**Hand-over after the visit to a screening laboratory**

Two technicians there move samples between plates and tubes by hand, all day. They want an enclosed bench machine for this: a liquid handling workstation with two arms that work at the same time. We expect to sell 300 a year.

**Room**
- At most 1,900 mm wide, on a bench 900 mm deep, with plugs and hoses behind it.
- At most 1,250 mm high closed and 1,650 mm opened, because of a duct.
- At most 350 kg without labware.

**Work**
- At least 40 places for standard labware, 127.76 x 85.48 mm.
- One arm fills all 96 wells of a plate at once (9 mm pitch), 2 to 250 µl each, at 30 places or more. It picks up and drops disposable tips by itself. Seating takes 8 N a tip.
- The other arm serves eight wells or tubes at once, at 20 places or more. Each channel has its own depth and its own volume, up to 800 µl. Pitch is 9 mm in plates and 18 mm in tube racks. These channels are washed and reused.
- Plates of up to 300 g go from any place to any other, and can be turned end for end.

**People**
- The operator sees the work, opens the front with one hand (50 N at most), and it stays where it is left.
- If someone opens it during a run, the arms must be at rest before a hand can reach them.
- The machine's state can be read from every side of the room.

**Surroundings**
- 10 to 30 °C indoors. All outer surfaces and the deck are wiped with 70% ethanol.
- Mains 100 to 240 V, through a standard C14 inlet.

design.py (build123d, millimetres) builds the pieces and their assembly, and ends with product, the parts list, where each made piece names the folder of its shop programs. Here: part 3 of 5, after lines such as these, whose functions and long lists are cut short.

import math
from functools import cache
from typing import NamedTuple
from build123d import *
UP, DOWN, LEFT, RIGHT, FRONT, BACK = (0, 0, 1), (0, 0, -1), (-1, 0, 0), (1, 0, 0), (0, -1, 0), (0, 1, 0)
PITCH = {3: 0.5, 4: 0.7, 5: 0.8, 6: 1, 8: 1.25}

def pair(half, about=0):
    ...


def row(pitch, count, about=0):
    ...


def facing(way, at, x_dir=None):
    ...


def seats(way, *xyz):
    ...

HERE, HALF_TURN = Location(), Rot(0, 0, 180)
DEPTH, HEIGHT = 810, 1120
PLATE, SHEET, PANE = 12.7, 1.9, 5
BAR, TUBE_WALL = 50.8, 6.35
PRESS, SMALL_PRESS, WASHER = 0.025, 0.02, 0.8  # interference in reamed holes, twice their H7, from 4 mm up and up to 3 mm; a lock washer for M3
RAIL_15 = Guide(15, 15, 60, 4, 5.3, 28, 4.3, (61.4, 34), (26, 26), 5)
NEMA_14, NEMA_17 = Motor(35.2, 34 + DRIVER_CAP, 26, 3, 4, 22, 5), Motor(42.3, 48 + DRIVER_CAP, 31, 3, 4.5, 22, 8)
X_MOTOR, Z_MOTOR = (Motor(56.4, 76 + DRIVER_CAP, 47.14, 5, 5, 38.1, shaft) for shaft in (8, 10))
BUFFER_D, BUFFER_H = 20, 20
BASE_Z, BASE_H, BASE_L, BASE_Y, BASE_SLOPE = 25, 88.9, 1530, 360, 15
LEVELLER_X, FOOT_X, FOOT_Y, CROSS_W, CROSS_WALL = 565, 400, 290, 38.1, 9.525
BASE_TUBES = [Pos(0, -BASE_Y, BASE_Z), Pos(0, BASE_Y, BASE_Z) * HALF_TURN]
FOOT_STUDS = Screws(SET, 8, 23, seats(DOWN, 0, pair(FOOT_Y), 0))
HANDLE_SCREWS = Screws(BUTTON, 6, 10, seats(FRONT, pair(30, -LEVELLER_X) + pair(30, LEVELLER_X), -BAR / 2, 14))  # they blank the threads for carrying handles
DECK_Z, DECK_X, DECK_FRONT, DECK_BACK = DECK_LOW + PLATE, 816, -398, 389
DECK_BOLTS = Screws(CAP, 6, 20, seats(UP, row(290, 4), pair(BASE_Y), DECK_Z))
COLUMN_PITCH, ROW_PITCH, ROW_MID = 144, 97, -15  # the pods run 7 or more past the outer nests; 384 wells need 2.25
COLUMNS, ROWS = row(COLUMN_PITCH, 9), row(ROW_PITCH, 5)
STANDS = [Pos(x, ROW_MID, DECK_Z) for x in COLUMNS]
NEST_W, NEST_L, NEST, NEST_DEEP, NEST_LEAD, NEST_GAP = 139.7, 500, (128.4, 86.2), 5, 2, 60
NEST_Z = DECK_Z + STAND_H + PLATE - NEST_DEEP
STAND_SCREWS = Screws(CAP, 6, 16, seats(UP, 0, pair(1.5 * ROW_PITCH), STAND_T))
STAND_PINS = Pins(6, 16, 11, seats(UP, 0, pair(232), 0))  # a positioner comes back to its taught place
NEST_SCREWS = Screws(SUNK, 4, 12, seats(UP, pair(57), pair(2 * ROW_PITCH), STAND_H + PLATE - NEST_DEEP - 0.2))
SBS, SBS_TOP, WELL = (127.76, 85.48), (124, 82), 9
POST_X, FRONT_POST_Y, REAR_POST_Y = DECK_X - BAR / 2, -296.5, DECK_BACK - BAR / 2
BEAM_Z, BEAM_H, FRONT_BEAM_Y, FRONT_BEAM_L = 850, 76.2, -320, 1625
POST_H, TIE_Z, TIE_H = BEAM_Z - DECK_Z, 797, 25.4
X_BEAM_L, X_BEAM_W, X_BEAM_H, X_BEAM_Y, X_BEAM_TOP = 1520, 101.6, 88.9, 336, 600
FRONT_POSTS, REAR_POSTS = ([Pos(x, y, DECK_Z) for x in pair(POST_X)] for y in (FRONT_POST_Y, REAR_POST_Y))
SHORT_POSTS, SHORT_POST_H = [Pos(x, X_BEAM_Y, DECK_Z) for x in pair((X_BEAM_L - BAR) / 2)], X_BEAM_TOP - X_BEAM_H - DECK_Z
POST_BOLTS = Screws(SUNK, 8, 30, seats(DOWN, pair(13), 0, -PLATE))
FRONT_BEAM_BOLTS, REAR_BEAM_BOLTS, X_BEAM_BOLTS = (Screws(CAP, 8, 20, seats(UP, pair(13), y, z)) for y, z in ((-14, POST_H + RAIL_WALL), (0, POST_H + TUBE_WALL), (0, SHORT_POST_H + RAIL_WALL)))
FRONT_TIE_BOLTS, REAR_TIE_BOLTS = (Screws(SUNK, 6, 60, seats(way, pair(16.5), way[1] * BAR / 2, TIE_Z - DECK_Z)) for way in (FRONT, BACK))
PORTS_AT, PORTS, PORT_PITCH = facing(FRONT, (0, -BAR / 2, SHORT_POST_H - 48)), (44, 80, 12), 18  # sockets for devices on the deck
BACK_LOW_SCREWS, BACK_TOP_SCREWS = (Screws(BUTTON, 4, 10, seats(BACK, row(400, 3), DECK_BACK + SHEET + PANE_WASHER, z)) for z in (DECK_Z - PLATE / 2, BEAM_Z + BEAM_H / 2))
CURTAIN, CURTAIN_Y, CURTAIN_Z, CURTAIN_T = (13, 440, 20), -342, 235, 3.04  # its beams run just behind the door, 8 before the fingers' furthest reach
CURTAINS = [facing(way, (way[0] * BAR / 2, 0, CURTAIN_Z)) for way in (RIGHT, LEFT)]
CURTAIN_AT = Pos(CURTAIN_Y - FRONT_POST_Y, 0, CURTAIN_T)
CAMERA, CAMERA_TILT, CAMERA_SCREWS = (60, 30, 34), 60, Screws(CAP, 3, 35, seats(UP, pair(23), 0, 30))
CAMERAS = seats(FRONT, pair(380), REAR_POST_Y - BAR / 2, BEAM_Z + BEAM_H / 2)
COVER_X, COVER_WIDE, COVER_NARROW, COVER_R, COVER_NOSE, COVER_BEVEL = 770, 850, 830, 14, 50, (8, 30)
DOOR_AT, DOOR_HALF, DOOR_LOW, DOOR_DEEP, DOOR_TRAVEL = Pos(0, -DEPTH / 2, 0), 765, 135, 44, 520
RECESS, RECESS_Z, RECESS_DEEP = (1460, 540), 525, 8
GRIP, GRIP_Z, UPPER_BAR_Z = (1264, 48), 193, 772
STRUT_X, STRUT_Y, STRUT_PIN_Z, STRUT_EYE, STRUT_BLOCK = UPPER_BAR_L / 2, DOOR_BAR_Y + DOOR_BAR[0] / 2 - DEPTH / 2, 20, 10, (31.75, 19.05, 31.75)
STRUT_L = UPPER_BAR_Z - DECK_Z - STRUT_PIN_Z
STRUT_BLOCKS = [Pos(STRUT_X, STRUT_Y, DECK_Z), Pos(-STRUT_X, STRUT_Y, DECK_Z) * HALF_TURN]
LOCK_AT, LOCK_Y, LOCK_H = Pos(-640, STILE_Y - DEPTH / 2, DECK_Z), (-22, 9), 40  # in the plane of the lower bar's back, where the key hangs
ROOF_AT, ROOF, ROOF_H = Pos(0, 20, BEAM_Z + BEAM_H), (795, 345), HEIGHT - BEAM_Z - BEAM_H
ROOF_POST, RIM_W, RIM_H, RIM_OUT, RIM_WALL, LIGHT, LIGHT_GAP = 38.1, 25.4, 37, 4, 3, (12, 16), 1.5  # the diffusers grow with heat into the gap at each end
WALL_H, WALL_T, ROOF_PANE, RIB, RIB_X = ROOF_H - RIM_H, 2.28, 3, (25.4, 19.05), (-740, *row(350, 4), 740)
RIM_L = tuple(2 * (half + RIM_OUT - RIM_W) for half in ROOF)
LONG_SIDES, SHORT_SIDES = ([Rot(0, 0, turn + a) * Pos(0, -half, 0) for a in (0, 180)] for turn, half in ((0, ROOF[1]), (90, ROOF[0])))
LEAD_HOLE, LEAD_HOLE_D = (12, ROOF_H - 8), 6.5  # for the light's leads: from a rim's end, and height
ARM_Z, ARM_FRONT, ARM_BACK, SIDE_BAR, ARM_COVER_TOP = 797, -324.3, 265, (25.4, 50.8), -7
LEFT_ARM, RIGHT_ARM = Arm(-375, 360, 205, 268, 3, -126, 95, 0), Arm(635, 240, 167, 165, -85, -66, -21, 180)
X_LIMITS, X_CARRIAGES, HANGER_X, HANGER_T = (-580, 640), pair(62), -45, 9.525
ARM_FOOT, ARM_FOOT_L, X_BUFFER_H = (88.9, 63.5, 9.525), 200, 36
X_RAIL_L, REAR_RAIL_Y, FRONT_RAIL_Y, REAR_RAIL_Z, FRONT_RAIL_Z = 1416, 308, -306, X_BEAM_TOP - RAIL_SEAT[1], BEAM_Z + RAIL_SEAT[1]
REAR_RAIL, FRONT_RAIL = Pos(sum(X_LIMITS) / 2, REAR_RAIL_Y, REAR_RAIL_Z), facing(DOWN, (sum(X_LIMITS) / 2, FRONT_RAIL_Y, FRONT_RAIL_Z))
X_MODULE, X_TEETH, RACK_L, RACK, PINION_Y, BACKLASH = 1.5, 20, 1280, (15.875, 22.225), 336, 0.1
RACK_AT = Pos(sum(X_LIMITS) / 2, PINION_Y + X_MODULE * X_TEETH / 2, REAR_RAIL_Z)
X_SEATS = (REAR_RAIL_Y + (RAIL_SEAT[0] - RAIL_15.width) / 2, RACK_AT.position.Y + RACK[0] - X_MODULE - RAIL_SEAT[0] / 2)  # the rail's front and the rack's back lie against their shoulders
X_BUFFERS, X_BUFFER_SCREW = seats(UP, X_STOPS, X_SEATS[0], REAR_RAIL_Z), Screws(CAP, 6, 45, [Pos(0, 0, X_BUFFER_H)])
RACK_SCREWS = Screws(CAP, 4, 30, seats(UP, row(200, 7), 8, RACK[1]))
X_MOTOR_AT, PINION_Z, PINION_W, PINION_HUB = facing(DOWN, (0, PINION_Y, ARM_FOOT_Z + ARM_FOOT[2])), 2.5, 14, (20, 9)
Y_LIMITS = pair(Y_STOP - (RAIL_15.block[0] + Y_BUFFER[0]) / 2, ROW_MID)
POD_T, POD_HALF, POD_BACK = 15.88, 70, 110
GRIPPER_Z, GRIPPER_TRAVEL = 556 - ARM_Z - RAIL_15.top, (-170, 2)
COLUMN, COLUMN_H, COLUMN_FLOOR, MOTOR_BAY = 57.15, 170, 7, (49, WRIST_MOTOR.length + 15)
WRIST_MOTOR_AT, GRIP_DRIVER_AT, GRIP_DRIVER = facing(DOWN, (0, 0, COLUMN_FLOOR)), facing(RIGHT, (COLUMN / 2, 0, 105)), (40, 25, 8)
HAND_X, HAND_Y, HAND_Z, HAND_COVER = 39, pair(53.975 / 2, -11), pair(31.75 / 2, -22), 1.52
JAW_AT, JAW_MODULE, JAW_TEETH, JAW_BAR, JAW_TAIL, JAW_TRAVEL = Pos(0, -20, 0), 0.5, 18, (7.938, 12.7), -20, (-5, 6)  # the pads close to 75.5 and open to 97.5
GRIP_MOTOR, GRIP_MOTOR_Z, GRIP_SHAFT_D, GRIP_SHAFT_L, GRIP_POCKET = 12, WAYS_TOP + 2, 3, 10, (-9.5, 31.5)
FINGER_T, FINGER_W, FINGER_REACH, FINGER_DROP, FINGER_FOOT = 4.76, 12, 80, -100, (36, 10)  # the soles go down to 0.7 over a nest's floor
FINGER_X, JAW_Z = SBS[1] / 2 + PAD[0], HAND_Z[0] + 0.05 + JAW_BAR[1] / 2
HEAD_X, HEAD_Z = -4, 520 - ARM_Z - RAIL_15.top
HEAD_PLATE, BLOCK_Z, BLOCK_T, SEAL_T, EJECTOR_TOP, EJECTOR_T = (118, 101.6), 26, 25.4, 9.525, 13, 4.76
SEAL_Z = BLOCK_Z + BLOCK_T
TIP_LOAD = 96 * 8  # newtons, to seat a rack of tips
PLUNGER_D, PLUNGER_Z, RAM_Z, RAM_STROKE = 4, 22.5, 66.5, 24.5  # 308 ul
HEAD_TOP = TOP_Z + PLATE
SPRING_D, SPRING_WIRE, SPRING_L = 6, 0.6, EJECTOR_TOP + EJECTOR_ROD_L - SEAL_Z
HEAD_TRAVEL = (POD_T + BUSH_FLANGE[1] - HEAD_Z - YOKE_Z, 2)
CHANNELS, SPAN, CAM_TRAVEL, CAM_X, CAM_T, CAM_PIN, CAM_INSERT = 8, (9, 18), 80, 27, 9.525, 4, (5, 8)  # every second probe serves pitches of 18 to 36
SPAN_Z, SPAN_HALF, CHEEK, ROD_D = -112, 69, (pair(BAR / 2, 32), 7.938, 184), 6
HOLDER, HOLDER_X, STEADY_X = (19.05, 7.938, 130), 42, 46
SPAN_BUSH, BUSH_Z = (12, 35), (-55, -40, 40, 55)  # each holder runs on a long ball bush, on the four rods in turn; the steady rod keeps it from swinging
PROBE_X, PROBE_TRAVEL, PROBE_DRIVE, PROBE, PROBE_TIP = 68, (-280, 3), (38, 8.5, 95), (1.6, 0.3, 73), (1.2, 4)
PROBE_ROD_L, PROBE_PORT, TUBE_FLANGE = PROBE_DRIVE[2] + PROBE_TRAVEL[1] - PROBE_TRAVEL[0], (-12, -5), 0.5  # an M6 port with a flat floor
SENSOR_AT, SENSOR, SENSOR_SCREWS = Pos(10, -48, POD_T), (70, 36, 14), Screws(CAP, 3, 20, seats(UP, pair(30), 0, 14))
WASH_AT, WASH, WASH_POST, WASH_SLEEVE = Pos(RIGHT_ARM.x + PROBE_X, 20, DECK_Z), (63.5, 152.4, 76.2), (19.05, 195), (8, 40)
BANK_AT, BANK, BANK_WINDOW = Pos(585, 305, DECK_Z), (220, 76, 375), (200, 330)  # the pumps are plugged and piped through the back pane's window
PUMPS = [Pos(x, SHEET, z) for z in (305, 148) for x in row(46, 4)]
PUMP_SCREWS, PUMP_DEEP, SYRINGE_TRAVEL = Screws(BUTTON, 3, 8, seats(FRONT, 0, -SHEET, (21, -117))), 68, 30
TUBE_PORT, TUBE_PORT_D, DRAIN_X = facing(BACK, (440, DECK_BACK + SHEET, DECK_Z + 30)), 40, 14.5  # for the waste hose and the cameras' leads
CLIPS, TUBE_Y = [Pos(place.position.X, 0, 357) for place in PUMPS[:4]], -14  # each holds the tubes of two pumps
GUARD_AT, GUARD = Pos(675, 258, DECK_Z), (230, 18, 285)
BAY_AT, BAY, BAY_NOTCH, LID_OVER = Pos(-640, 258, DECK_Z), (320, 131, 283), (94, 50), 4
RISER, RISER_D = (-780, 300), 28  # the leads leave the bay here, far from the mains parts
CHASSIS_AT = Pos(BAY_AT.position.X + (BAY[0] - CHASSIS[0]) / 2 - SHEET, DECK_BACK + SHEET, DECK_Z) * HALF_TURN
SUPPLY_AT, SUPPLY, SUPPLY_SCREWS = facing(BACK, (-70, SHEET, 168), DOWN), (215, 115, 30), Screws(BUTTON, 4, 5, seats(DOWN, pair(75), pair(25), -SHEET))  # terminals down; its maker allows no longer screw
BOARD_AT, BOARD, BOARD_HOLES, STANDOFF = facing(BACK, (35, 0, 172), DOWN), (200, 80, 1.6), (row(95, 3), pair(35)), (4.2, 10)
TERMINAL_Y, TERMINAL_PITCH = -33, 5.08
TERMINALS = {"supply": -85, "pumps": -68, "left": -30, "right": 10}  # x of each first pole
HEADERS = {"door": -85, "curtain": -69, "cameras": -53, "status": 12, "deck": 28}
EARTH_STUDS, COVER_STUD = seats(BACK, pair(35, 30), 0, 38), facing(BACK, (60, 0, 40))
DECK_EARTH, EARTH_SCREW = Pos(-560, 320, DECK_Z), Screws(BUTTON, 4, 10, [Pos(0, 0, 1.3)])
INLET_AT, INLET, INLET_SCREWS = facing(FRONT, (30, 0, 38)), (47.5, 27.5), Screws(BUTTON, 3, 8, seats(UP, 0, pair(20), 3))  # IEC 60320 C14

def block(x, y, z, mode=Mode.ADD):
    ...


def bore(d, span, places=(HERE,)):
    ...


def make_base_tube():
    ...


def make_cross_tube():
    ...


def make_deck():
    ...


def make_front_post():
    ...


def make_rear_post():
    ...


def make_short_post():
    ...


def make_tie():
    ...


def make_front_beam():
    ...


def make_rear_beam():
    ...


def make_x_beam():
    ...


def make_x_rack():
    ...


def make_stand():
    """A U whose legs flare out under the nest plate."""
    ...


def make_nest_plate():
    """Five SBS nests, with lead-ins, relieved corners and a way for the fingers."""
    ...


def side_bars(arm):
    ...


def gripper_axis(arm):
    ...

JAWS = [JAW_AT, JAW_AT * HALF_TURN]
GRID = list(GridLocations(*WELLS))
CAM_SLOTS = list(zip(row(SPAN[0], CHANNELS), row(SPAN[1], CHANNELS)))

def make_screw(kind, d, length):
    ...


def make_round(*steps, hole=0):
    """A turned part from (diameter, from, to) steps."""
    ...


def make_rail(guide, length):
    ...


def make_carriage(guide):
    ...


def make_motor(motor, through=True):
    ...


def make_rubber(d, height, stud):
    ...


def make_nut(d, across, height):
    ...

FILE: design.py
@cache
def make_labware(height, well=0):
    """SBS ware: a rack or plate with 96 wells, or an open reservoir. The racks are drawn without tips and lids"""
    with BuildPart() as ware:
        for size, top in ((SBS, 2.41), (SBS_TOP, height)):
            with BuildSketch():
                RectangleRounded(*size, 3.2)
            extrude(amount=top)
        block(pair(60), pair(39), (0, 1), Mode.SUBTRACT)
        if well:
            bore(well, (2.5, height), GRID)
        else:
            block(pair(SBS_TOP[0] / 2 - 2), pair(SBS_TOP[1] / 2 - 2), (2.5, height), Mode.SUBTRACT)
    return ware.part


# Where things stand: lists of (body, place)
ARMS = {"left": LEFT_ARM, "right": RIGHT_ARM}


def each(spots, places, body=None):
    """Every place on every spot; places may depend on the arm, and the copies may belong to another body."""
    found = []
    for old, frame in spots:
        side = old.split()[0]
        for k, place in enumerate(places(ARMS[side]) if callable(places) else places if isinstance(places, list) else [places]):
            found.append((body.format(side=side, k=k + 1, n=old.split()[-1]) if body else old, frame * place))
    return found


def nests(*places):
    return [("frame", Pos(COLUMNS[column], ROW_MID + ROWS[line], NEST_Z)) for column, line in places]


FRAME, DOOR, ROOF_ON = [("frame", HERE)], [("door", DOOR_AT)], [("frame", ROOF_AT)]
ARM = [(f"{side} arm", Pos(arm.x, 0, ARM_Z)) for side, arm in ARMS.items()]
X_SHAFT = each(ARM, lambda arm: [X_MOTOR_AT * Rot(0, 0, 180 - math.degrees((arm.x - RACK_AT.position.X) / (X_MODULE * X_TEETH / 2)))], "{side} pinion")
POD = each(ARM, lambda arm: [Pos(0, arm.pod_y, RAIL_15.top)], "{side} pod")
BARS, Y_DRIVE, MAST_SEAT = each(ARM, side_bars), each(POD, lambda arm: [Pos(arm.drive_x, 0)]), each(POD, lambda arm: [gripper_axis(arm)])
GRIPPER = each(MAST_SEAT, Pos(0, 0, GRIPPER_Z), "{side} gripper")
WRIST = each(GRIPPER, lambda arm: [Rot(0, 0, arm.wrist)], "{side} wrist")
JAW, GRIP_SHAFT = each(WRIST, JAWS, "{side} jaw {k}"), each(WRIST, JAW_AT, "{side} grip pinion")
FINGERS = each(WRIST, [JAW_AT, JAW_AT * Pos(-2 * FINGER_X - FINGER_T, 0)], "{side} jaw {k}")
HEAD = each(POD[:1], Pos(HEAD_X, 0, HEAD_Z), "left head")
RAM, EJECTOR, CAM = each(HEAD, HERE, "left ram"), each(HEAD, HERE, "left ejector"), each(POD[1:], HERE, "right cam")
HOLDERS = each(POD[1:], [Pos(0, y, SPAN_Z) for y, _ in CAM_SLOTS], "right holder {k}")
TURNED = [(body, place * Rot(180 * (k % 4 > 1), 0, 0)) for k, (body, place) in enumerate(HOLDERS)]
LEVELS = [(0, 1, 1, 0)[k % 4] for k in range(CHANNELS)]
SPAN_BUSHES = [(body, place * facing(BACK, (HOLDER_X, -HOLDER[1] / 2, BUSH_Z[level]))) for (body, place), level in zip(TURNED, LEVELS)]
PROBES = each(HOLDERS, Pos(PROBE_X, 0, -HOLDER[2] / 2 - PROBE_TRAVEL[1]), "right probe {n}")
FRONT_POST, REAR_POST, SHORT_POST = (each(FRAME, posts) for posts in (FRONT_POSTS, REAR_POSTS, SHORT_POSTS))
PORT_BOXES = each(SHORT_POST, PORTS_AT)
CHASSIS_ON, BANK_ON, WASH_ON = (each(FRAME, place) for place in (CHASSIS_AT, BANK_AT, WASH_AT))
BOARD_ON, EARTH = each(CHASSIS_ON, BOARD_AT * Pos(0, 0, STANDOFF[1])), each(CHASSIS_ON, EARTH_STUDS) + each(FRAME, BAY_AT * COVER_STUD)
TAGS, CURTAIN_SEATS = each(EARTH, Pos(0, 0, SHEET)) + each(FRAME, DECK_EARTH), each(FRAME, [post * bar for post, bar in zip(FRONT_POSTS, CURTAINS)])
CURTAIN_BARS, BACK_EDGE_SCREWS = each(CURTAIN_SEATS, CURTAIN_AT), BACK_LOW_SCREWS._replace(seats=BACK_LOW_SCREWS.seats + BACK_TOP_SCREWS.seats)
STRUT_FEET = each(FRAME, STRUT_BLOCKS)
STRUT = each(STRUT_FEET, Pos(STRUT_EYE / 2, 0, STRUT_PIN_Z))
LONG_SIDE, SHORT_SIDE, PUMP = each(ROOF_ON, LONG_SIDES), each(ROOF_ON, SHORT_SIDES), each(BANK_ON, PUMPS)
LED_AT = Pos(0, LIGHT[0] / 2 + 2 - RIM_OUT, ROOF_H - LIGHT[1])

PIECES, COPIES = {}, []
AL, AL_SHEET, AL_PROFILE, STAINLESS = "aluminium 6061-T6", "aluminium 5052-H32", "aluminium 6063-T6", "stainless steel 316"
WHITE, BLACK, SILVER = "white paint", "black anodised", "anodised aluminium"
A2 = {"material": "stainless steel 304", "finish": "stainless steel"}  # for screws that spills reach


def copies(name, solid, spots, entry):
    PIECES[name] = entry
    COPIES.extend((f"{name}-{k + 1}", body, place) for k, (body, place) in enumerate(spots))
    return [place * solid for _, place in spots]


def made(name, solid, spots, material, finish):
    return copies(name, solid, spots, {"folder": name.lower().replace(" ", "_"), "material": material, "finish": finish})


def bought(name, solid, spots, sold_as, grams, finish="steel", material="steel", **more):
    return copies(name, solid, spots, {"bought": sold_as, "grams": grams, "finish": finish, "material": material, **more})


def screws(name, series, spots, **more):
    """What rides on an arm is set with thread locker, and so are the lead screws' studs"""
    one = series(LEFT_ARM) if callable(series) else series
    places = (lambda arm: series(arm).seats) if callable(series) else series.seats
    return copies(name, make_screw(*one[:3]), each(spots, places), {"bought": f"{one.kind} M{one.d}x{one.length}", **more})


def dowels(name, pins, spots, **more):
    return copies(name, make_round((pins.d, 0, pins.length)), each(each(spots, pins.seats), Pos(0, 0, -pins.sunk)), {"bought": f"ISO2338 {pins.d}x{pins.length}", **more})


def washers(name, series, spots):
    return bought(name, make_round((6.2, -WASHER, 0), hole=3.1), each(spots, series.seats), "lock washer for M3, 0.8 thick", 0.1, "zinc steel")


def threads(d, span, places=(HERE,), male=False):
    return [{"male": male, "d": d, "pitch": PITCH[d], "from": (place * Pos(0, 0, span[0])).position, "to": (place * Pos(0, 0, span[1])).position} for place in places]


def rails(name, guide, length, spots):
    return bought(name, make_rail(guide, length), spots, f"profile rail and carriages {guide.width}, {length} long", round(0.0065 * guide.width * guide.height * length), "ground steel", "bearing steel")


def carriages(name, guide, rail, spots):
    return bought(name, make_carriage(guide), spots, PIECES[rail]["bought"], 180, "ground steel", "bearing steel",
                  threads=threads(guide.screw, (0, -guide.deep), guide.carriage_screws(0, 0).seats))


def motors(name, motor, spots, sold_as, through=True):
    return bought(name, make_motor(motor, through), spots, f"{sold_as}, 24 V, {motor.side:.0f} x {motor.length} with CAN driver and absolute encoder", round(0.004 * motor.side ** 2 * motor.length), "black paint",
                  threads=threads(motor.screw, (0, -motor.deep), [] if motor.flanged else motor.holes()))


def moving(name, solid, spots, unit, finish="ground steel", **more):
    """The moving part of a bought unit."""
    return bought(name, solid, spots, PIECES[unit]["bought"], round(0.0078 * solid.volume, 1), finish, "stainless steel 304", **more)


def lead_screws(name, d, length, stud, spots, unit):
    return moving(name, make_round((d, 0, length), (stud[0], -stud[1], 0)), spots, unit, threads=threads(stud[0], (0, -stud[1]), male=True))


def buffers(name, spots, d=BUFFER_D, height=BUFFER_H, hole=6.4):
    """End stops: what moves meets the side of a rubber bush, whose steel core is bolted down."""
    return bought(name, make_round((d, 0, height), hole=hole), spots, f"rubber bush with steel core {hole} x {d} x {height}", round(0.0018 * d * d * height), "black rubber", "rubber")


def grommet(name, spots, d, thickness):
    return bought(name, make_round((d + 6, 0, 2), (d + 0.3, -thickness, 0), hole=d - 8), spots, f"open push-in grommet for a hole of {d}", round(d / 7), "black rubber", "rubber EPDM")


def rubber_feet(name, spots, d, height, stud):
    return bought(name, make_rubber(d, height, stud), spots, f"rubber foot with stud {d} x {height}, M{stud.d} x {stud.length}", d, "black rubber", "rubber", threads=threads(stud.d, (0, -stud.length), male=True))


def labware(name, height, well, spots, finish, kind=None):
    kind = kind or ("reservoir" if not well else "96-well plate" if well > 6 else "rack for 96 tips")
    return bought(name, make_labware(height, well), spots, f"SBS {kind}, {height} high", round(30 + height), finish, "PP", prop=True)


# Joins, joints and order of assembly
def of(*pieces, on=""):
    """The copies of these pieces, on the bodies whose name begins so."""
    return [copy for piece in pieces for copy, body, _ in COPIES if copy.rpartition("-")[0] == piece and body.startswith(on)]


def joined(first, second, how):
    """Copy to copy, or each copy to the one that they share."""
    many, few = of(first), of(second)
    return [[copy, few[k * len(few) // len(many)], how] for k, copy in enumerate(many)]


def put(piece, way=UP, travel=None, on="", pick=slice(None)):
    """Steps that bring the copies from a way in their own frame; a screw comes along its axis."""
    ways, sold_as = {}, PIECES[piece].get("bought", "")
    for copy, _, place in COPIES:
        if copy in of(piece, on=on)[pick]:
            ways.setdefault(tuple(round(v, 4) for v in (place * Pos(way)).position - place.position), []).append(copy)
    travel = travel or (float(sold_as.rpartition("x")[2]) + 10 if sold_as.startswith("ISO") and "x" in sold_as else 150)
    return [{"put": names, "from": way, "travel": travel} for way, names in ways.items()]


def fit(*pieces, **which):
    return [step for piece in pieces for step in put(piece, **which)]


def earthed(*pick):
    return put("Earth stud", DOWN, pick=slice(*pick)) + fit("Earth tag", "Earth lock washer", "Earth nut", pick=slice(*pick))


def railed(name, travel, on=""):
    """A rail, its screws, and the carriages that slide on from its end."""
    return fit(f"{name} rail", f"{name} rail screw", on=on) + put(f"{name} carriage", RIGHT, travel, on)


def step(names, way=UP, travel=150):
    return [{"put": names, "from": way, "travel": travel}]


def group(name, steps, way=UP, travel=150):
    return [{"group": name, "steps": steps}, *step(["@" + name], way, travel)]


def gripper_steps(side):
    turn = 1 if side == "left" else -1
    hand = step(of("Hand", on=side)) + step(of("Grip motor", "Grip motor shaft", on=side)) + put("Jaw pinion", DOWN, on=side)
    hand += put("Jaw", DOWN, on=side) + put("Jaw pin", DOWN, on=side) + put("Hand cover", DOWN, on=side) + fit("Hand cover screw", "Finger pin", "Hand set screw", on=side)
    for k, way in ((1, (turn, 0, 0)), (2, (-turn, 0, 0))):
        hand += group(f"{side} finger {k}", step(of("Finger", on=f"{side} jaw {k}")) + step(of("Pad", on=f"{side} jaw {k}"), (-way[0], 0, 0)), way)
    column = fit("Column", "Grip driver", on=side) + [{"put": of("Wrist motor", "Wrist shaft", on=side), "path": [(0, 0, 13.5), (0, 100, 0)]}] + fit("Wrist motor screw", on=side)
    column += group(f"{side} hand", hand + fit("Finger screw", on=side), DOWN) + fit("Hand screw", on=side)
    return (fit("Mast bracket", "Mast bracket screw", on=side) + step(of("Gripper motor", "Gripper lead screw", on=side), DOWN, 400) + fit("Gripper motor washer", "Gripper motor screw", on=side)
            + step(of("Gripper collar", on=side)[:1], DOWN, 200) + step(of("Gripper collar", on=side)[1:]) + step(of("Mast", "Mast carriage", on=side), UP, 400)
            + fit("Mast carriage screw", on=side) + group(f"{side} column", column, DOWN) + fit("Mast screw", on=side))

def head_steps():
    top = put("Head top") + step(of("Ram motor", "Ram lead screw")) + fit("Ram motor screw")
    mount = fit("Head mount", "Head pin", "Lift shaft", "Shaft screw") + put("Shaft collar", travel=400)
    head = fit("Mandrel block", "Seal pin", "Mandrel", "Plunger seal", "Seal plate", "Head post", "Ejector spring") + put("Ejector sleeve", DOWN) + put("Ejector", DOWN) + fit("Ejector rod")
    head += group("ram", fit("Ram") + put("Plunger", DOWN)) + group("head top", top) + fit("Head tie") + step(of("Head cover")[:1], FRONT) + step(of("Head cover")[1:], BACK)
    return (step(of("Lift motor", "Lift lead screw"), DOWN, 300) + fit("Lift motor screw", "Ball bush", "Bush screw")
            + group("head mount", mount, DOWN, 400) + fit("Yoke", "Yoke screw") + group("head", head + fit("Head cover screw"), DOWN, 110)
            + [{"put": of("Head screw")[k::2], "path": [(0, 0, 30), (0, y, 0)]} for k, y in enumerate(pair(120))])


def probe_steps():
    span = []
    for k in range(1, CHANNELS + 1):
        holder, probe = f"right holder {k}", f"right probe {k}"
        channel = step(of("Holder", "Inner holder", on=holder)) + fit("Span bush", on=holder) + put("Cam pin", DOWN, 40, holder) + step(of("Probe drive", on=holder) + of("Probe rod", on=probe), RIGHT)
        span += group(holder, channel + fit("Holder screw", on=holder) + group(probe, fit("Probe nut", on=probe) + put("Probe", DOWN, on=probe), DOWN), BACK)
    span += put("Span rod", travel=200) + group("cam", fit("Cam plate", "Cam insert"), LEFT) + step(of("Cheek")[:1], FRONT) + step(of("Cheek")[1:], BACK)
    return step(of("Span motor", "Span lead screw")) + fit("Span motor washer", "Span motor screw") + group("span", span, DOWN, 450) + fit("Cheek screw", "Level sensor", "Sensor screw")


def arm_steps(side):
    name = side.capitalize()
    drive = put("Y bracket", on=side) + step(of("Y motor", "Y lead screw", on=side), FRONT, 400) + fit("Y motor screw", on=side)
    steps = put(f"{name} pod plate") + group(f"{side} drive", drive, DOWN) + fit("Y bracket screw", on=side) + (head_steps() if side == "left" else probe_steps()) + gripper_steps(side)
    for k, way in enumerate((LEFT, RIGHT)):
        half = lambda *pieces: [copy for piece in pieces for n in [len(of(piece, on=side)) // 2] for copy in of(piece, on=side)[k * n:(k + 1) * n]]
        steps += group(f"{side} bar {k + 1}", step(half("Side bar")) + step(half("Y rail")) + step(half("Y rail screw"), UP, 30) + step(half("Y carriage"), BACK, 400) + step(half("Y buffer")) + step(half("Y buffer screw")), way)
    motor = step(of("X motor", "X motor shaft", on=side)) + fit("X pinion", "Pinion set screw", on=side)
    steps += fit("Y carriage screw", on=side) + put(f"{name} front plate", FRONT) + put(f"{name} rear plate", BACK) + fit("Side bar bolt", "Y end screw", "Hanger", "Hanger screw", on=side)
    steps += put("Arm foot", BACK, on=side) + fit("Foot bolt", on=side) + group(f"{side} motor", motor) + fit("X motor screw", on=side)
    return steps + put(f"{name} arm cover", RIGHT) + put(f"{name} dark panel", FRONT) + fit("Arm cover screw", "Panel screw", "Arm bumper", on=side)


def order():
    base = fit("Cross tube") + put("Base tube", FRONT) + fit("Lock nut", "Levelling foot", "Rubber foot", "Base screw")
    chassis = fit("Chassis") + put("Standoff", DOWN) + put("Chassis nut", travel=20) + fit("Inlet nut") + earthed(2) + fit("Controller board", "Board screw", "Power supply", "Supply screw", "Mains inlet", "Inlet screw")
    deck = fit("Deck", "Front post", "Rear post", "Short post", "Post bolt", "Strut block", "Strut block screw", "Wash post", "Wash post screw", "Stand pin")
    deck += fit("Earth tag", "Earth lock washer", pick=slice(3, 4)) + fit("Earth screw")
    bank = fit("Pump bank")
    for k in range(len(PUMPS)):
        bank += step([of(piece)[k] for piece in ("Pump", "Syringe", "Syringe plunger")], BACK)
    roof = fit("Roof post") + put("Long wall", FRONT) + put("Short wall", FRONT) + fit("Roof corner", "Long rim", "Short rim", "Rib")
    roof += put("Lead grommet", travel=15) + put("Long pane", BACK) + put("Short pane", BACK) + fit("Top pane", "Long LED strip", "Short LED strip", "Long diffuser", "Short diffuser")
    front_beam = fit("Front beam") + railed("Front", 1400)
    return [
        *base, *group("deck", deck), *group("bay cover", fit("Bay cover") + earthed(2, 3), UP, 750), *put("Bay lid", travel=500), *fit("Riser grommet"),
        *[s for k, way in enumerate((RIGHT, LEFT)) for s in group(f"curtain {k + 1}", fit("Curtain bracket", "Light curtain", pick=slice(k, k + 1)) + fit("Curtain bar screw", pick=slice(2 * k, 2 * k + 2)), way)],
        *fit("Curtain screw", "Deck bolt", "Pump guard", "Bay screw", "Tie", "Tie bolt"),
        *railed("Door", 750), *fit("Port box", "Port box screw"), *group("pump bank", bank + fit("Pump screw") + put("Tube clip", FRONT, 15)),
        *fit("Bank screw", "X beam", "X beam bolt"), *railed("Rear", 1500), *fit("X rack", "Rack screw", "X buffer", "X buffer screw", "Deck light"),
        *fit("Stand", "Stand screw", "Nest plate", "Nest screw"), *group("wash block", fit("Wash block", "Drain barb")), *fit("Wash block sleeve", "Wash block screw", "Wash insert", "Door lock", "Lock screw"),
        *group("left arm", arm_steps("left"), UP, 500), *group("right arm", arm_steps("right"), UP, 500), *fit("Rear carriage screw"),
        *group("front beam", front_beam), {"put": of("Front carriage screw"), "path": [(0, 0, -260), (0, -200, 0)]},
        *fit("Front beam bolt", "Rear beam", "Rear beam bolt", "Camera", "Camera screw"), *put("Sill", FRONT), *fit("Sill screw"),
        *[s for piece in PIECES if PIECES[piece].get("prop") for s in put(piece, travel=20)],  # really the user lays the ware in, last, through the open door
        *fit("Door buffer", "Door buffer screw"), *group("door frame", fit("Stile") + put("Upper bar", FRONT) + put("Lower bar", FRONT) + fit("Stile screw"), FRONT), *fit("Door carriage screw"), {"put": of("Lock key"), "path": [(0, 0, 30), (0, 60, 0)]}, {"put": of("Key screw"), "path": [(0, 20, 0), (0, 0, 60), (0, -200, 0)]},
        *step(of("Strut tube", "Strut rod"), FRONT), *fit("Strut screw"), *group("door skin", fit("Door skin") + put("Door pane", BACK) + put("Door sleeve", DOWN), FRONT), *fit("Door screw"),
        *group("roof", roof, UP, 250), *fit("Roof screw"), *group("chassis", chassis, BACK), *fit("Chassis screw"), {"put": of("Chassis tie"), "path": [(18, 0, 0), (0, 60, 0)]},
        *put("Back pane", BACK), *fit("Tube grommet", "Pane washer", "Back post screw", "Back edge screw"),
        *put("Right cover", RIGHT), *put("Left cover", LEFT), *put("Side pane", RIGHT), *put("Side sleeve"), *put("Window frame", RIGHT), *fit("Window screw")]


def joins():
    post, wall, rim_ = of("Roof post"), [f"{kind} wall-{n}" for n in (1, 2) for kind in ("Long", "Short")], [f"{kind} rim-{n}" for n in (1, 2) for kind in ("Long", "Short")]
    nest_of = lambda place: f"Nest plate-{round((place.position.X - COLUMNS[0]) / COLUMN_PITCH) + 1}"
    return [
        *[[cross, tube, "weld"] for cross in of("Cross tube") for tube in of("Base tube")],  # TIG
        *[[a, b, "weld"] for k in range(4) for a, b in ((post[k], wall[k]), (post[k], wall[k - 1]), (post[k], rim_[k]), (post[k], rim_[k - 1]), (post[k], f"Roof corner-{k + 1}"), (wall[k], rim_[k]))],
        *[[rib, bar, "weld"] for rib in of("Rib") for bar in of("Long rim")],
        *[join for kind in ("Long", "Short") for a, b in (("pane", "wall"), ("diffuser", "rim"), ("LED strip", "rim")) for join in joined(f"{kind} {a}", f"{kind} {b}", "glue")],  # adhesive foam tape, here and under the top, side and door panes; its thickness is not drawn
        *[[grommet, (of("Long rim") + of("Short rim"))[k // 2], "press"] for k, grommet in enumerate(of("Lead grommet"))],  # all grommets really snap in behind a lip
        *joined("Rib", "Top pane", "glue"), *joined("Door pane", "Door skin", "glue"), ["Side pane-1", "Right cover-1", "glue"], ["Side pane-2", "Left cover-1", "glue"], *joined("Deck light", "X beam", "glue"), *joined("Grip driver", "Column", "glue"), *joined("Pad", "Finger", "glue"),
        *joined("Plunger", "Ram", "press"), *joined("Jaw pin", "Jaw", "press"), *joined("Cam insert", "Cam plate", "press"),
        *joined("Stand pin", "Deck", "press"), *joined("Seal pin", "Mandrel block", "press"), *joined("Head pin", "Head mount", "press"), *joined("Finger pin", "Jaw", "press"),
        *[[copy, *of("Holder", "Inner holder", on=f"right holder {k}"), how] for piece, how in (("Cam pin", "press"), ("Span bush", "glue")) for k, copy in enumerate(of(piece), 1)],
        *joined("Jaw pinion", "Grip motor shaft", "glue"), *joined("Bay lid", "Bay cover", "glue"), *joined("Probe", "Probe nut", "crimp"), *joined("Wash insert", "Wash block", "rests"),
        *[[copy, "Bay cover-1" if copy == "Earth stud-3" else "Chassis-1", "press"] for copy in of("Standoff", "Chassis nut", "Inlet nut", "Earth stud")],  # self-clinching
        *joined("Tube clip", "Pump bank", "glue"), *joined("Tube grommet", "Back pane", "press"), *joined("Riser grommet", "Bay lid", "press"), *[[bar, cheek, "press"] for bar in of("Span rod") for cheek in of("Cheek")],
        *joined("Gripper collar", "Gripper lead screw", "clamp"), *joined("Shaft collar", "Lift shaft", "clamp"),
        *[[copy, nest_of(place), "rests"] for copy, body, place in COPIES if body == "frame" and PIECES[copy.rpartition("-")[0]].get("prop")]]  # each lifts out, as the sample plate does


X_RATIO, JAW_RATIO = math.pi * X_MODULE * X_TEETH / 360, math.pi * JAW_MODULE * JAW_TEETH / 360  # mm a degree
ARMS_APART = (LEFT_ARM.width + RIGHT_ARM.width) / 2 + BUFFER_H


def over(side, x, y):
    """Joint values that bring a pod's middle over this place."""
    return {f"{side} x motor": (x - ARMS[side].x) / X_RATIO, f"{side} y": y - ARMS[side].pod_y}


def motion():
    found = {"joints": [], "stops": [], "couples": [], "loops": []}
    body_of, where = {copy: body for copy, body, _ in COPIES}, {copy: place.position for copy, _, place in COPIES}

    def joint(name, kind, fixed, mover, axis, span=None, stops=(), at=None, **more):
        found["joints"].append({"name": name, "type": kind, "on": body_of[fixed], "moves": body_of[mover], "at": at or where[mover], "axis": axis, **({"range": span} if span else {}), **more})
        found["stops"] += [{"joint": name, "at": end, "between": meet} for end, meet in zip(span or (), stops) if meet]

    def actuator(name, fixed, mover, axis, span, stops, **more):
        joint(name, "slide", fixed, mover, axis, span, stops, holds_by=[fixed, mover], **more)

    actuator("door", "Strut rod-1", "Strut tube-1", UP, (0, DOOR_TRAVEL), [[f"Door carriage-{n}", f"Door buffer-{n}"] for n in (1, 2)], at=where["Door carriage-1"])  # the struts have no lock: they balance it, and their seals' friction holds it
    joint("plate", "slide", "Nest plate-5", "Sample plate-1", UP, (0, 60), loose=True, after={"door": DOOR_TRAVEL})
    for k, (side, arm) in enumerate(ARMS.items()):
        n, other, turn = k + 1, ("right", "left")[k], (1, -1)[k]
        ends, bump = ((X_LIMITS[0], X_LIMITS[1] - ARMS_APART), (X_LIMITS[0] + ARMS_APART, X_LIMITS[1]))[k], ["Left arm cover-1", "Arm bumper-1"]
        parked = {f"{other} x motor": (X_LIMITS[1 - k] - ARMS[other].x) / X_RATIO}
        joint(f"{side} x", "slide", "Rear rail-1", f"Rear carriage-{2 * n}", RIGHT, [end - arm.x for end in ends], ([["Arm foot-1", "X buffer-1"], bump], [bump, ["Arm foot-2", "X buffer-2"]])[k], after=parked)
        joint(f"{side} x motor", "hinge", f"X motor-{n}", f"X motor shaft-{n}", UP, [(end - arm.x) / X_RATIO for end in ends], after=parked)
        actuator(f"{side} y", f"Y lead screw-{n}", f"Y motor-{n}", BACK, [end - arm.pod_y for end in Y_LIMITS], [[f"Y carriage-{2 * n}", f"Y buffer-{4 * k + b}"] for b in (3, 4)],
                 after={"right wrist": 90} if k else {})  # the motor's current holds it, not its steep screw
        free = over(side, COLUMNS[(1, 7)[k]] - arm.gripper_x, ROW_MID + ROWS[2 + k] + turn * (FINGER_REACH - JAW_AT.position.Y))
        actuator(f"{side} gripper", f"Gripper motor-{n}", f"Gripper lead screw-{n}", UP, GRIPPER_TRAVEL, [[f"Gripper collar-{c}", f"Gripper motor-{n}"] for c in (2 * n, 2 * n - 1)], after=free)
        joint(f"{side} wrist", "hinge", f"Wrist motor-{n}", f"Wrist shaft-{n}", UP, after={f"{side} gripper": -50})  # no stop: the control keeps it to one turn, for its cable
        joint(f"{side} grip", "hinge", f"Grip motor-{n}", f"Grip motor shaft-{n}", UP, [end / JAW_RATIO for end in JAW_TRAVEL], holds_by=[f"Grip motor-{n}", f"Grip motor shaft-{n}"])
        found["couples"].append({"follows": f"{side} x", "drive": f"{side} x motor", "ratio": X_RATIO, "between": ["X rack-1", f"X pinion-{n}"]})
        for j, way in ((1, turn), (2, -turn)):
            joint(f"{side} jaw {j}", "slide", f"Hand-{n}", f"Jaw-{2 * k + j}", (way, 0, 0), JAW_TRAVEL, [[f"Jaw pin-{2 * k + j}", f"Hand cover-{n}"]] * 2)
            found["couples"].append({"follows": f"{side} jaw {j}", "drive": f"{side} grip", "ratio": JAW_RATIO, "between": [f"Jaw-{2 * k + j}", f"Jaw pinion-{n}"]})
    actuator("head", "Lift motor-1", "Lift lead screw-1", UP, HEAD_TRAVEL, [["Yoke-1", "Ball bush-1"], ["Shaft collar-1", "Ball bush-1"]])
    actuator("ram", "Ram motor-1", "Ram lead screw-1", UP, (SEAL_Z + SEAL_T - RAM_Z, RAM_STROKE), [["Ram-1", "Seal plate-1"], ["Ram-1", "Head top-1"]])
    joint("ejector", "slide", "Mandrel block-1", "Ejector rod-1", UP, (-6, 0), [None, ["Ejector sleeve-1", "Mandrel block-1"]])  # the ram's own stop ends it at 5
    actuator("span", "Span motor-1", "Span lead screw-1", DOWN, (0, CAM_TRAVEL), [["Cam pin-1", "Cam plate-1"]] * 2)
    for n, (closed, spread) in enumerate(CAM_SLOTS, 1):
        joint(f"holder {n}", "slide", "Span rod-1", f"Span bush-{n}", BACK, sorted((0, spread - closed)))
        found["loops"].append({"between": ["right cam", f"right holder {n}"], "type": "slot", "at": where[f"Cam pin-{n}"], "axis": RIGHT, "along": Vector(0, spread - closed, CAM_TRAVEL).normalized()})
        actuator(f"probe {n}", f"Probe drive-{n}", f"Probe rod-{n}", UP, PROBE_TRAVEL, [[f"Probe rod-{n}", f"Probe drive-{n}"]] * 2, after=over("right", COLUMNS[7] - PROBE_X, ROW_MID + ROWS[3]))
        actuator(f"syringe {n}", f"Pump-{n}", f"Syringe plunger-{n}", DOWN, (0, SYRINGE_TRAVEL), [[f"Syringe plunger-{n}", f"Pump-{n}"]] * 2)
    found["followers"] = [{"joint": "ejector", "between": ["Ejector rod-1", "Ram-1"], "toward": 1}]
    found["springs"] = [{"copy": copy, "from": ["left head", where[copy]], "to": ["left ejector", where[copy] + Vector(0, 0, SPRING_L)]} for copy in of("Ejector spring")]
    found["springs"] += [{"copy": copy, "from": ["frame", where[copy]], "to": ["door", where[copy] + Vector(0, 0, STRUT_L)]} for copy in of("Strut tube")]
    return found


# Cables and tubes are drawn without their ties and plugs, and the chains without their links
SAME, CHAIN_Y, CHAIN_Z, FLOOR_RUN, BEHIND_PUMPS = None, 377, X_BEAM_TOP + 8, DECK_Z + 4, 385
CHAIN_X, CHAINS = 250, ((-640, CHAIN_Z, 722), (-130, CHAIN_Z + 17, 695))  # one runs inside the other: x of the bend, z of the lower and the upper run
GREY, DARK, TUBING = "light grey plastic", "black plastic", "clear plastic"


def to(x=SAME, y=SAME, z=SAME):
    return x, y, z


def cable(d, finish, *runs):
    """Straight runs with rounded corners. A run is a spot, and points in its frame."""
    stations, through = [], []
    for (body, place), *points in runs:
        for point in points:
            last = (place.inverse() * Pos(stations[-1][1])).position if stations else point
            at = (place * Pos(*[old if new is SAME else new for new, old in zip(point, last)])).position
            if not stations or at != stations[-1][1]:
                stations.append((body, at))
    for k, ((first, a), (second, b)) in enumerate(zip(stations, stations[1:])):
        way, bend = (b - a).normalized(), min(3 * d, 0.45 * (b - a).length)
        through += [[first, a + way * bend * (k > 0), way], [second, b - way * bend * (k < len(stations) - 2), way]]
    return {"d": d, "finish": finish, "through": through}


def chain(k):
    bend, low, high = CHAINS[k]
    return (FRAME[0], (CHAIN_X, CHAIN_Y, low), to(x=bend), to(z=high)), (ARM[k], to(x=0))


def to_chain(k):
    """Under the beam, and round its right end."""
    return FRAME[0], to(z=X_BEAM_TOP - X_BEAM_H - 5), to(y=X_BEAM_Y - BAR / 2 - 8), to(x=X_BEAM_L / 2 + 12), to(z=CHAINS[k][1]), to(y=X_SEATS[0] + 18), to(x=X_BEAM_L / 2 - 10), to(y=CHAIN_Y)


def from_board(name, height):
    """From a terminal or a header out of the bay, and up or down its corner."""
    start = [(TERMINALS[name] + 1.5 * TERMINAL_PITCH, TERMINAL_Y - 3, 6), to(y=-45)] if name in TERMINALS else [(HEADERS[name] + 2.5, -TERMINAL_Y, 6)]
    return (BOARD_ON[0], *start, to(z=85)), (FRAME[0], to(x=RISER[0]), to(y=RISER[1]), to(z=height))


def bay_cables():
    """Live, neutral and earth to the supply, earth to the chassis and on to the cover and the deck, and 24 V to the board."""
    bay, inlet, stud = CHASSIS_ON[0], INLET_AT.position, EARTH_STUDS[1].position
    terminal = lambda k: (each(CHASSIS_ON, SUPPLY_AT)[0], (SUPPLY[0] / 2 - 7, row(9.5, 5)[k], 15), to(x=SUPPLY[0] / 2 + 15), to(z=50 - 4 * k))
    tag = lambda k: (TAGS[k], (0, -12, 2.1), to(y=-22), to(z=20))
    return [*[cable(2.5, f"{colour} plastic", terminal(k), (bay, to(z=inlet.Z), to(x=inlet.X + 8 - 8 * k), to(y=24))) for k, colour in enumerate(("brown", "blue", "green"))],
            cable(2.5, "green plastic", (bay, (inlet.X - 8, 24, inlet.Z + 5), to(y=34), to(x=stud.X), to(z=stud.Z + 22), to(y=SHEET + 2), to(z=stud.Z + 12))),
            *[cable(2.5, "green plastic", tag(0), (TAGS[k], (0, -22, 20), to(z=2.1), to(y=-12))) for k in (2, 3)],
            *[cable(3.2, f"{colour} plastic", terminal(3 + k), (BOARD_ON[0], to(y=-46), to(x=TERMINALS["supply"] + k * TERMINAL_PITCH), to(z=6), to(y=TERMINAL_Y - 3))) for k, colour in enumerate(("red", "black"))]]


def frame_cables():
    frame, top, led, port = FRAME[0], ROOF_AT.position.Z + 8, LED_AT.position, TUBE_PORT.position
    edge, across = [to(y=RISER[1] + 22), to(x=8 - DECK_X), to(y=FRONT_POST_Y + 50)], [to(x=BAR - POST_X), to(y=FRONT_POST_Y - 40)]
    curtain = lambda side: [to(x=side * (POST_X - BAR / 2 - CURTAIN_T - CURTAIN[2] / 2)), to(y=CURTAIN_Y), to(z=DECK_Z + CURTAIN_Z - CURTAIN[1] / 2)]
    strips = [(side, length / 2 - LEAD_HOLE[0]) for side, length in zip((LONG_SIDE[1], SHORT_SIDE[0], LONG_SIDE[0], SHORT_SIDE[1]), RIM_L * 2)]
    aloft = lambda name: (*from_board(name, TIE_Z - 40), (frame, to(x=45 - ROOF[0]), to(z=top)))
    feed = lambda side, x: (side, (x, RIM_W + 6, LEAD_HOLE[1]), to(y=led.Y), to(z=led.Z + 2))
    return [cable(4, GREY, *from_board("curtain", FLOOR_RUN), (frame, *edge, *curtain(-1))),
            cable(4, GREY, *from_board("curtain", FLOOR_RUN), (frame, *edge, *across, *curtain(1))),
            cable(4, GREY, *from_board("door", FLOOR_RUN), (frame, *edge, *across, to(x=LOCK_AT.position.X), to(y=LOCK_AT.position.Y + LOCK_Y[1]))),
            cable(4, GREY, *from_board("deck", X_BEAM_TOP - 25), (frame, to(y=X_BEAM_Y - X_BEAM_W / 2 - 3), to(x=-700))),
            *[cable(4, GREY, *aloft("cameras"), (frame, to(x=seat.position.X), to(y=seat.position.Y - CAMERA[1] / 2), to(z=seat.position.Z + CAMERA[2] / 2))) for seat in CAMERAS],
            *[cable(5, GREY, (frame, tuple(seat.position + Vector(0, -10, -CAMERA[2] / 2)), to(z=BEAM_Z - 4), to(x=POST_X - 35), to(z=TIE_Z - 25), to(x=POST_X + 10), to(z=DECK_Z + BANK[2] + 4), to(y=BANK_AT.position.Y - 10),
                              to(x=port.X), to(z=port.Z + 8), to(y=port.Y + 8))) for seat in CAMERAS],  # Ethernet
            cable(4, GREY, *aloft("status"), (frame, to(z=top + WALL_H - 20)), feed(*strips[0])),
            *[cable(4, GREY, (side, (-end, led.Y, led.Z + 2), to(z=LEAD_HOLE[1]), to(y=RIM_W + 6)), feed(*strips[k + 1])) for k, (side, end) in enumerate(strips[:3])]]


def arm_cables(k):
    """One bus of 24 V and CAN runs from drive to drive."""
    arm, pod, gripper, side, driver = ARM[k], POD[k], GRIPPER[k], list(ARMS)[k], GRIP_DRIVER_AT.position
    behind = lambda spot, motor, z=-20: (spot, (0, motor.side / 2, z), to(y=motor.side / 2 + 14))
    from_pod = lambda spot, motor, z=-20: cable(5, DARK, (pod, (ARMS[side].drive_x, -24, -61), to(z=-105)), (spot, to(y=motor.side / 2 + 14), to(x=motor.side / 3), to(z=z), to(y=motor.side / 2)))
    found = [cable(16, DARK, *chain(k)),  # cable chain
             cable(8, GREY, *from_board(side, X_BEAM_TOP - X_BEAM_H - 5), to_chain(k), *chain(k), (arm, to(y=PINION_Y + X_MOTOR.side / 2))),
             cable(8, DARK, (arm, (0, PINION_Y, X_MOTOR_AT.position.Z + X_MOTOR.length), to(z=30), to(y=ARM_BACK - 15), to(z=(235, 120)[k])),
                   (pod, (ARMS[side].drive_x, POD_HALF + 8, SAME), to(z=-75), to(y=-12), to(z=-61))),
             from_pod(MAST_SEAT[k], NEMA_17),
             cable(4, DARK, (MAST_SEAT[k], (-14, NEMA_17.side / 2, -30), to(y=COLUMN / 2 + 10)), (gripper, to(z=COLUMN_FLOOR + 20), to(y=NEMA_14.side / 2))),
             cable(4, DARK, (gripper, (14, NEMA_14.side / 2, COLUMN_FLOOR + 40), to(y=COLUMN / 2 + 6), to(x=COLUMN / 2 + 4), to(z=driver.Z), to(y=GRIP_DRIVER[0] / 2))),
             cable(3, DARK, (gripper, (COLUMN / 2 + 4, 0, driver.Z - GRIP_DRIVER[1] / 2), to(z=HAND_Z[1] + 2)), (each(WRIST, JAW_AT)[k], (SAME, 0, SAME), to(x=24), to(z=GRIP_MOTOR_Z + GRIP_MOTOR)))]
    if side == "left":
        lift = each(POD, Pos(HEAD_X, 0))[k]
        return found + [from_pod(lift, Z_MOTOR), cable(5, DARK, behind(lift, Z_MOTOR, -60), (HEAD[0], to(z=HEAD_TOP + 30), to(y=Z_MOTOR.side / 2)))]
    return found + [cable(4, DARK, (pod, (ARMS[side].drive_x, -36, -61), to(z=-70), to(y=-POD_HALF - 14), to(z=POD_T + 20), to(x=CAM_X), to(y=-NEMA_14.side / 2))),
                    *[cable(4, DARK, (pod, (CAM_X + NEMA_14.side / 2, 0, POD_T + 20), to(x=PROBE_X - 3), to(y=8), to(z=-30)), (holder, (PROBE_X - 8, 0, HOLDER[2] / 2), to(z=PROBE_DRIVE[2] - HOLDER[2] / 2))) for holder in HOLDERS],
                    cable(4, DARK, (pod, (CAM_X - NEMA_14.side / 2, 0, POD_T + 20), to(x=-5), to(y=SENSOR_AT.position.Y), to(z=POD_T + SENSOR[2]))),
                    *[cable(0.8, DARK, (each(POD[1:], SENSOR_AT)[0], (SENSOR[0] / 2, 0, SENSOR[2] / 2), to(x=SENSOR[0] / 2 + 8), to(z=225)),
                            (probe, (1.4, 0, PROBE_ROD_L + 25), to(z=-2), to(x=5), to(z=PROBE_PORT[0] - 8), to(x=PROBE[0] / 2))) for probe in PROBES]]


def pump_lines():
    """The bus through the port boxes to each pump, the water from outside, and the tube to its probe; and the wash station's drain."""
    frame, port, side, (left, right) = FRAME[0], TUBE_PORT.position, PORTS[0] / 2, PORT_BOXES
    plug = lambda pump, x: (pump, to(x=x), to(z=-20), to(y=PUMP_DEEP))
    found = [cable(9.5, TUBING, (WASH_ON[0], (DRAIN_X, 0, WASH_POST[1] - 6), to(z=40)), (frame, to(y=GUARD_AT.position.Y - 15), to(x=port.X), (SAME, port.Y + 10, port.Z - 8))),
             cable(5, GREY, *from_board("pumps", DECK_Z + 310), (left, to(z=PORTS[2] / 2), to(x=-side))),
             cable(5, GREY, (left, (-side, 20, PORTS[2] / 2), to(x=-side - 12)), (frame, to(z=X_BEAM_TOP - 45), to(y=X_BEAM_Y), to(x=POST_X - 10)), (right, to(z=PORTS[2] / 2), to(y=0), to(x=side))),
             cable(5, GREY, (right, (-side, 0, PORTS[2] / 2), to(x=-side - 10)), (frame, to(y=BEHIND_PUMPS)), plug(PUMP[0], 10)),
             *[cable(4, GREY, (pump, (-10, PUMP_DEEP, -20), to(y=PUMP_DEEP + 22)), plug(following, 10)) for pump, following in zip(PUMP, PUMP[1:])]]
    for pump, probe in zip(PUMP, PROBES):
        found += [cable(3, TUBING, (pump, (0, PUMP_DEEP + 28, 0), to(y=PUMP_DEEP))),
                  cable(2.5, TUBING, (pump, (14, TUBE_Y, 0), to(x=23)), (BANK_ON[0], to(z=CLIPS[0].position.Z - 18)), (pump, to(x=0)), to_chain(1), *chain(1),
                        (ARM[1], to(x=PROBE_X), to(z=30), to(y=ARM_BACK - 15), to(z=270)), (probe, (0, 0, PROBE_ROD_L + 40), to(z=PROBE_PORT[1])))]
    return found


def spec():
    lower, upper = [(0, (RECESS_DEEP + PANE - DEPTH) / 2, z) for z in pair(GRIP[1] / 2 - 4, GRIP_Z)]  # the walls of the door's grip
    plate = (COLUMNS[4], ROW_MID + ROWS[0], NEST_Z + 30)
    door = {"joint": "door", "grip": "Door skin-1", "hold": "Deck-1", "by": ["Strut tube-1", "Strut tube-2", "seal friction of the gas struts"], "source": "worked"}
    ware = {"joint": "plate", "grip": "Sample plate-1", "at": plate, "hold": "Nest plate-5", "by": [["Sample plate-1", "Nest plate-5"]], "source": "worked"}
    return {
        "size": [2 * COVER_WIDE, DEPTH, HEIGHT], "grams": 302000, "volts": 230, "watts": 350,
        "mates": [["Nest plate-5", "SBS nest"], ["Mandrel block-1", "pitch 9"], ["Sample plate-1", "SBS plate"]],
        "wetted": ["Probe-1", "Probe nut-1", "Syringe-1", "Wash block-1", "Wash insert-1", "Drain barb-1"], "meets": ["water", "ethanol"], "range_c": [10, 30],
        "loads": [{"on": "Mandrel block-1", "newtons": TIP_LOAD, "way": UP}],
        "work": [{"drive": "left x motor", "by": "motor", "out": "left x", "travel": 900, "newtons": 60, "rated": 1900},
                 {"drive": "left grip", "by": "motor", "out": "left jaw 1", "travel": JAW_TRAVEL[1] - JAW_TRAVEL[0], "newtons": 15, "rated": 250}],
        "acts": [{"act": "sash", **door, "at": upper, "from": 0, "to": DOOR_TRAVEL, "curve": [[0, 30], [10, 19], [260, 30], [DOOR_TRAVEL, 41]]},
                 {"act": "lift", **ware, "from": 0, "to": 60, "curve": [[0, 1], [NEST_DEEP, 0.8], [60, 0.8]]},
                 {"act": "plate in nest", **ware, "from": 60, "to": 0, "curve": [[60, -0.7], [NEST_DEEP, -0.7], [NEST_DEEP - NEST_LEAD, 1], [0, 1.5]]},
                 {"act": "sash", **door, "at": lower, "from": DOOR_TRAVEL, "to": 0, "curve": [[DOOR_TRAVEL, 30], [510, 19], [260, 30], [0, 41]]}]}


if __name__ == "__main__":
    assembly = Compound(children=[
        *made("Base tube", make_base_tube(), each(FRAME, BASE_TUBES), AL, "black paint"),  # Base tube
        *made("Cross tube", make_cross_tube(), each(FRAME, [Pos(x, 0, BASE_Z) for x in pair(LEVELLER_X) + pair(FOOT_X)]), AL, "black paint"),  # Cross tube
        *bought("Levelling foot", make_round((32, BASE_Z - 7, BASE_Z), (14, BASE_Z - 12, BASE_Z - 7), (8, -20, BASE_Z - 12)), (LEVELLERS := each(FRAME, seats(DOWN, pair(LEVELLER_X), pair(FOOT_Y), BASE_Z))), "levelling foot M8 x 33, base 32, 200 kg", 45, "zinc steel", threads=threads(8, (BASE_Z - 12, -20), male=True)),  # Levelling foot
        *copies("Lock nut", make_nut(8, 13, 4), LEVELLERS, {"bought": "ISO4035 M8"}),  # Lock nut
        *rubber_feet("Rubber foot", each(FRAME, seats(DOWN, pair(FOOT_X), pair(FOOT_Y), BASE_Z)), 40, BASE_Z, FOOT_STUDS),  # Rubber foot
        *screws("Base screw", HANDLE_SCREWS, each(FRAME, BASE_TUBES)),  # Base screw
        *made("Deck", make_deck(), FRAME, AL, BLACK),  # Deck
        *screws("Deck bolt", DECK_BOLTS, FRAME),  # Deck bolt
        *made("Front post", make_front_post(), FRONT_POST, AL, WHITE),  # Front post
        *made("Rear post", make_rear_post(), REAR_POST, AL, WHITE),  # Rear post
        *made("Short post", make_short_post(), SHORT_POST, AL, WHITE),  # Short post
        *screws("Post bolt", POST_BOLTS, FRONT_POST + REAR_POST + SHORT_POST),  # Post bolt
        *made("Tie", make_tie(), each(FRAME, [Pos(x, 0) for x in pair(POST_X)]), AL, WHITE),  # Tie
        *screws("Tie bolt", FRONT_TIE_BOLTS._replace(seats=FRONT_TIE_BOLTS.on(*FRONT_POSTS).seats + REAR_TIE_BOLTS.on(*REAR_POSTS).seats), FRAME),  # Tie bolt
        *made("Front beam", make_front_beam(), FRAME, AL, WHITE),  # Front beam
        *screws("Front beam bolt", FRONT_BEAM_BOLTS, FRONT_POST),  # Front beam bolt
        *made("Rear beam", make_rear_beam(), FRAME, AL, WHITE),  # Rear beam
        *screws("Rear beam bolt", REAR_BEAM_BOLTS, REAR_POST),  # Rear beam bolt
        *made("X beam", make_x_beam(), FRAME, AL, WHITE),  # X beam
        *screws("X beam bolt", X_BEAM_BOLTS, SHORT_POST),  # X beam bolt
        *rails("Rear rail", RAIL_15, X_RAIL_L, each(FRAME, REAR_RAIL)),  # Rear rail

        *screws("Rear rail screw", RAIL_15.rail_screws(X_RAIL_L, 16), each(FRAME, REAR_RAIL)),  # Rear rail screw
        *rails("Front rail", RAIL_15, X_RAIL_L, each(FRAME, FRONT_RAIL)),  # Front rail
        *screws("Front rail screw", RAIL_15.rail_screws(X_RAIL_L, 16), each(FRAME, FRONT_RAIL)),  # Front rail screw
        *made("X rack", make_x_rack(), each(FRAME, RACK_AT), "alloy steel 42CrMo4", "steel"),  # X rack
        *screws("Rack screw", RACK_SCREWS, each(FRAME, RACK_AT)),  # Rack screw
        *buffers("X buffer", each(FRAME, X_BUFFERS), height=X_BUFFER_H),  # X buffer
        *screws("X buffer screw", X_BUFFER_SCREW, each(FRAME, X_BUFFERS)),  # X buffer screw
        *made("Stand", make_stand(), each(FRAME, STANDS), AL_PROFILE, BLACK),  # Stand
        *screws("Stand screw", STAND_SCREWS, each(FRAME, STANDS), **A2),  # Stand screw
        *dowels("Stand pin", STAND_PINS, each(FRAME, STANDS), **A2),  # Stand pin
        *made("Nest plate", make_nest_plate(), each(FRAME, STANDS), AL, BLACK),  # Nest plate
        *screws("Nest screw", NEST_SCREWS, each(FRAME, STANDS), **A2),  # Nest screw
        *labware("Tall tip rack", 113, 5.8, nests((0, 1), (1, 4), (2, 4), (3, 4), (4, 4), (5, 4), (8, 2)), "#d9622b plastic"),  # Tall tip rack
        *labware("Green tip rack", 55, 5.8, nests((0, 0)), "#8fbf26 plastic"),  # Green tip rack
        *labware("Magenta tip rack", 55, 5.8, nests((1, 0), (6, 1)), "#a3166f plastic"),  # Magenta tip rack
        *labware("Teal tip rack", 55, 5.8, nests((6, 0), (7, 0)), "#4a9099 plastic"),  # Teal tip rack
        *labware("Purple tip rack", 55, 5.8, nests((8, 1)), "#6a5c9e plastic"),  # Purple tip rack
        *labware("Reservoir", 44, 0, nests((2, 1), (5, 0)), "#ddd5c8 plastic"),  # Reservoir
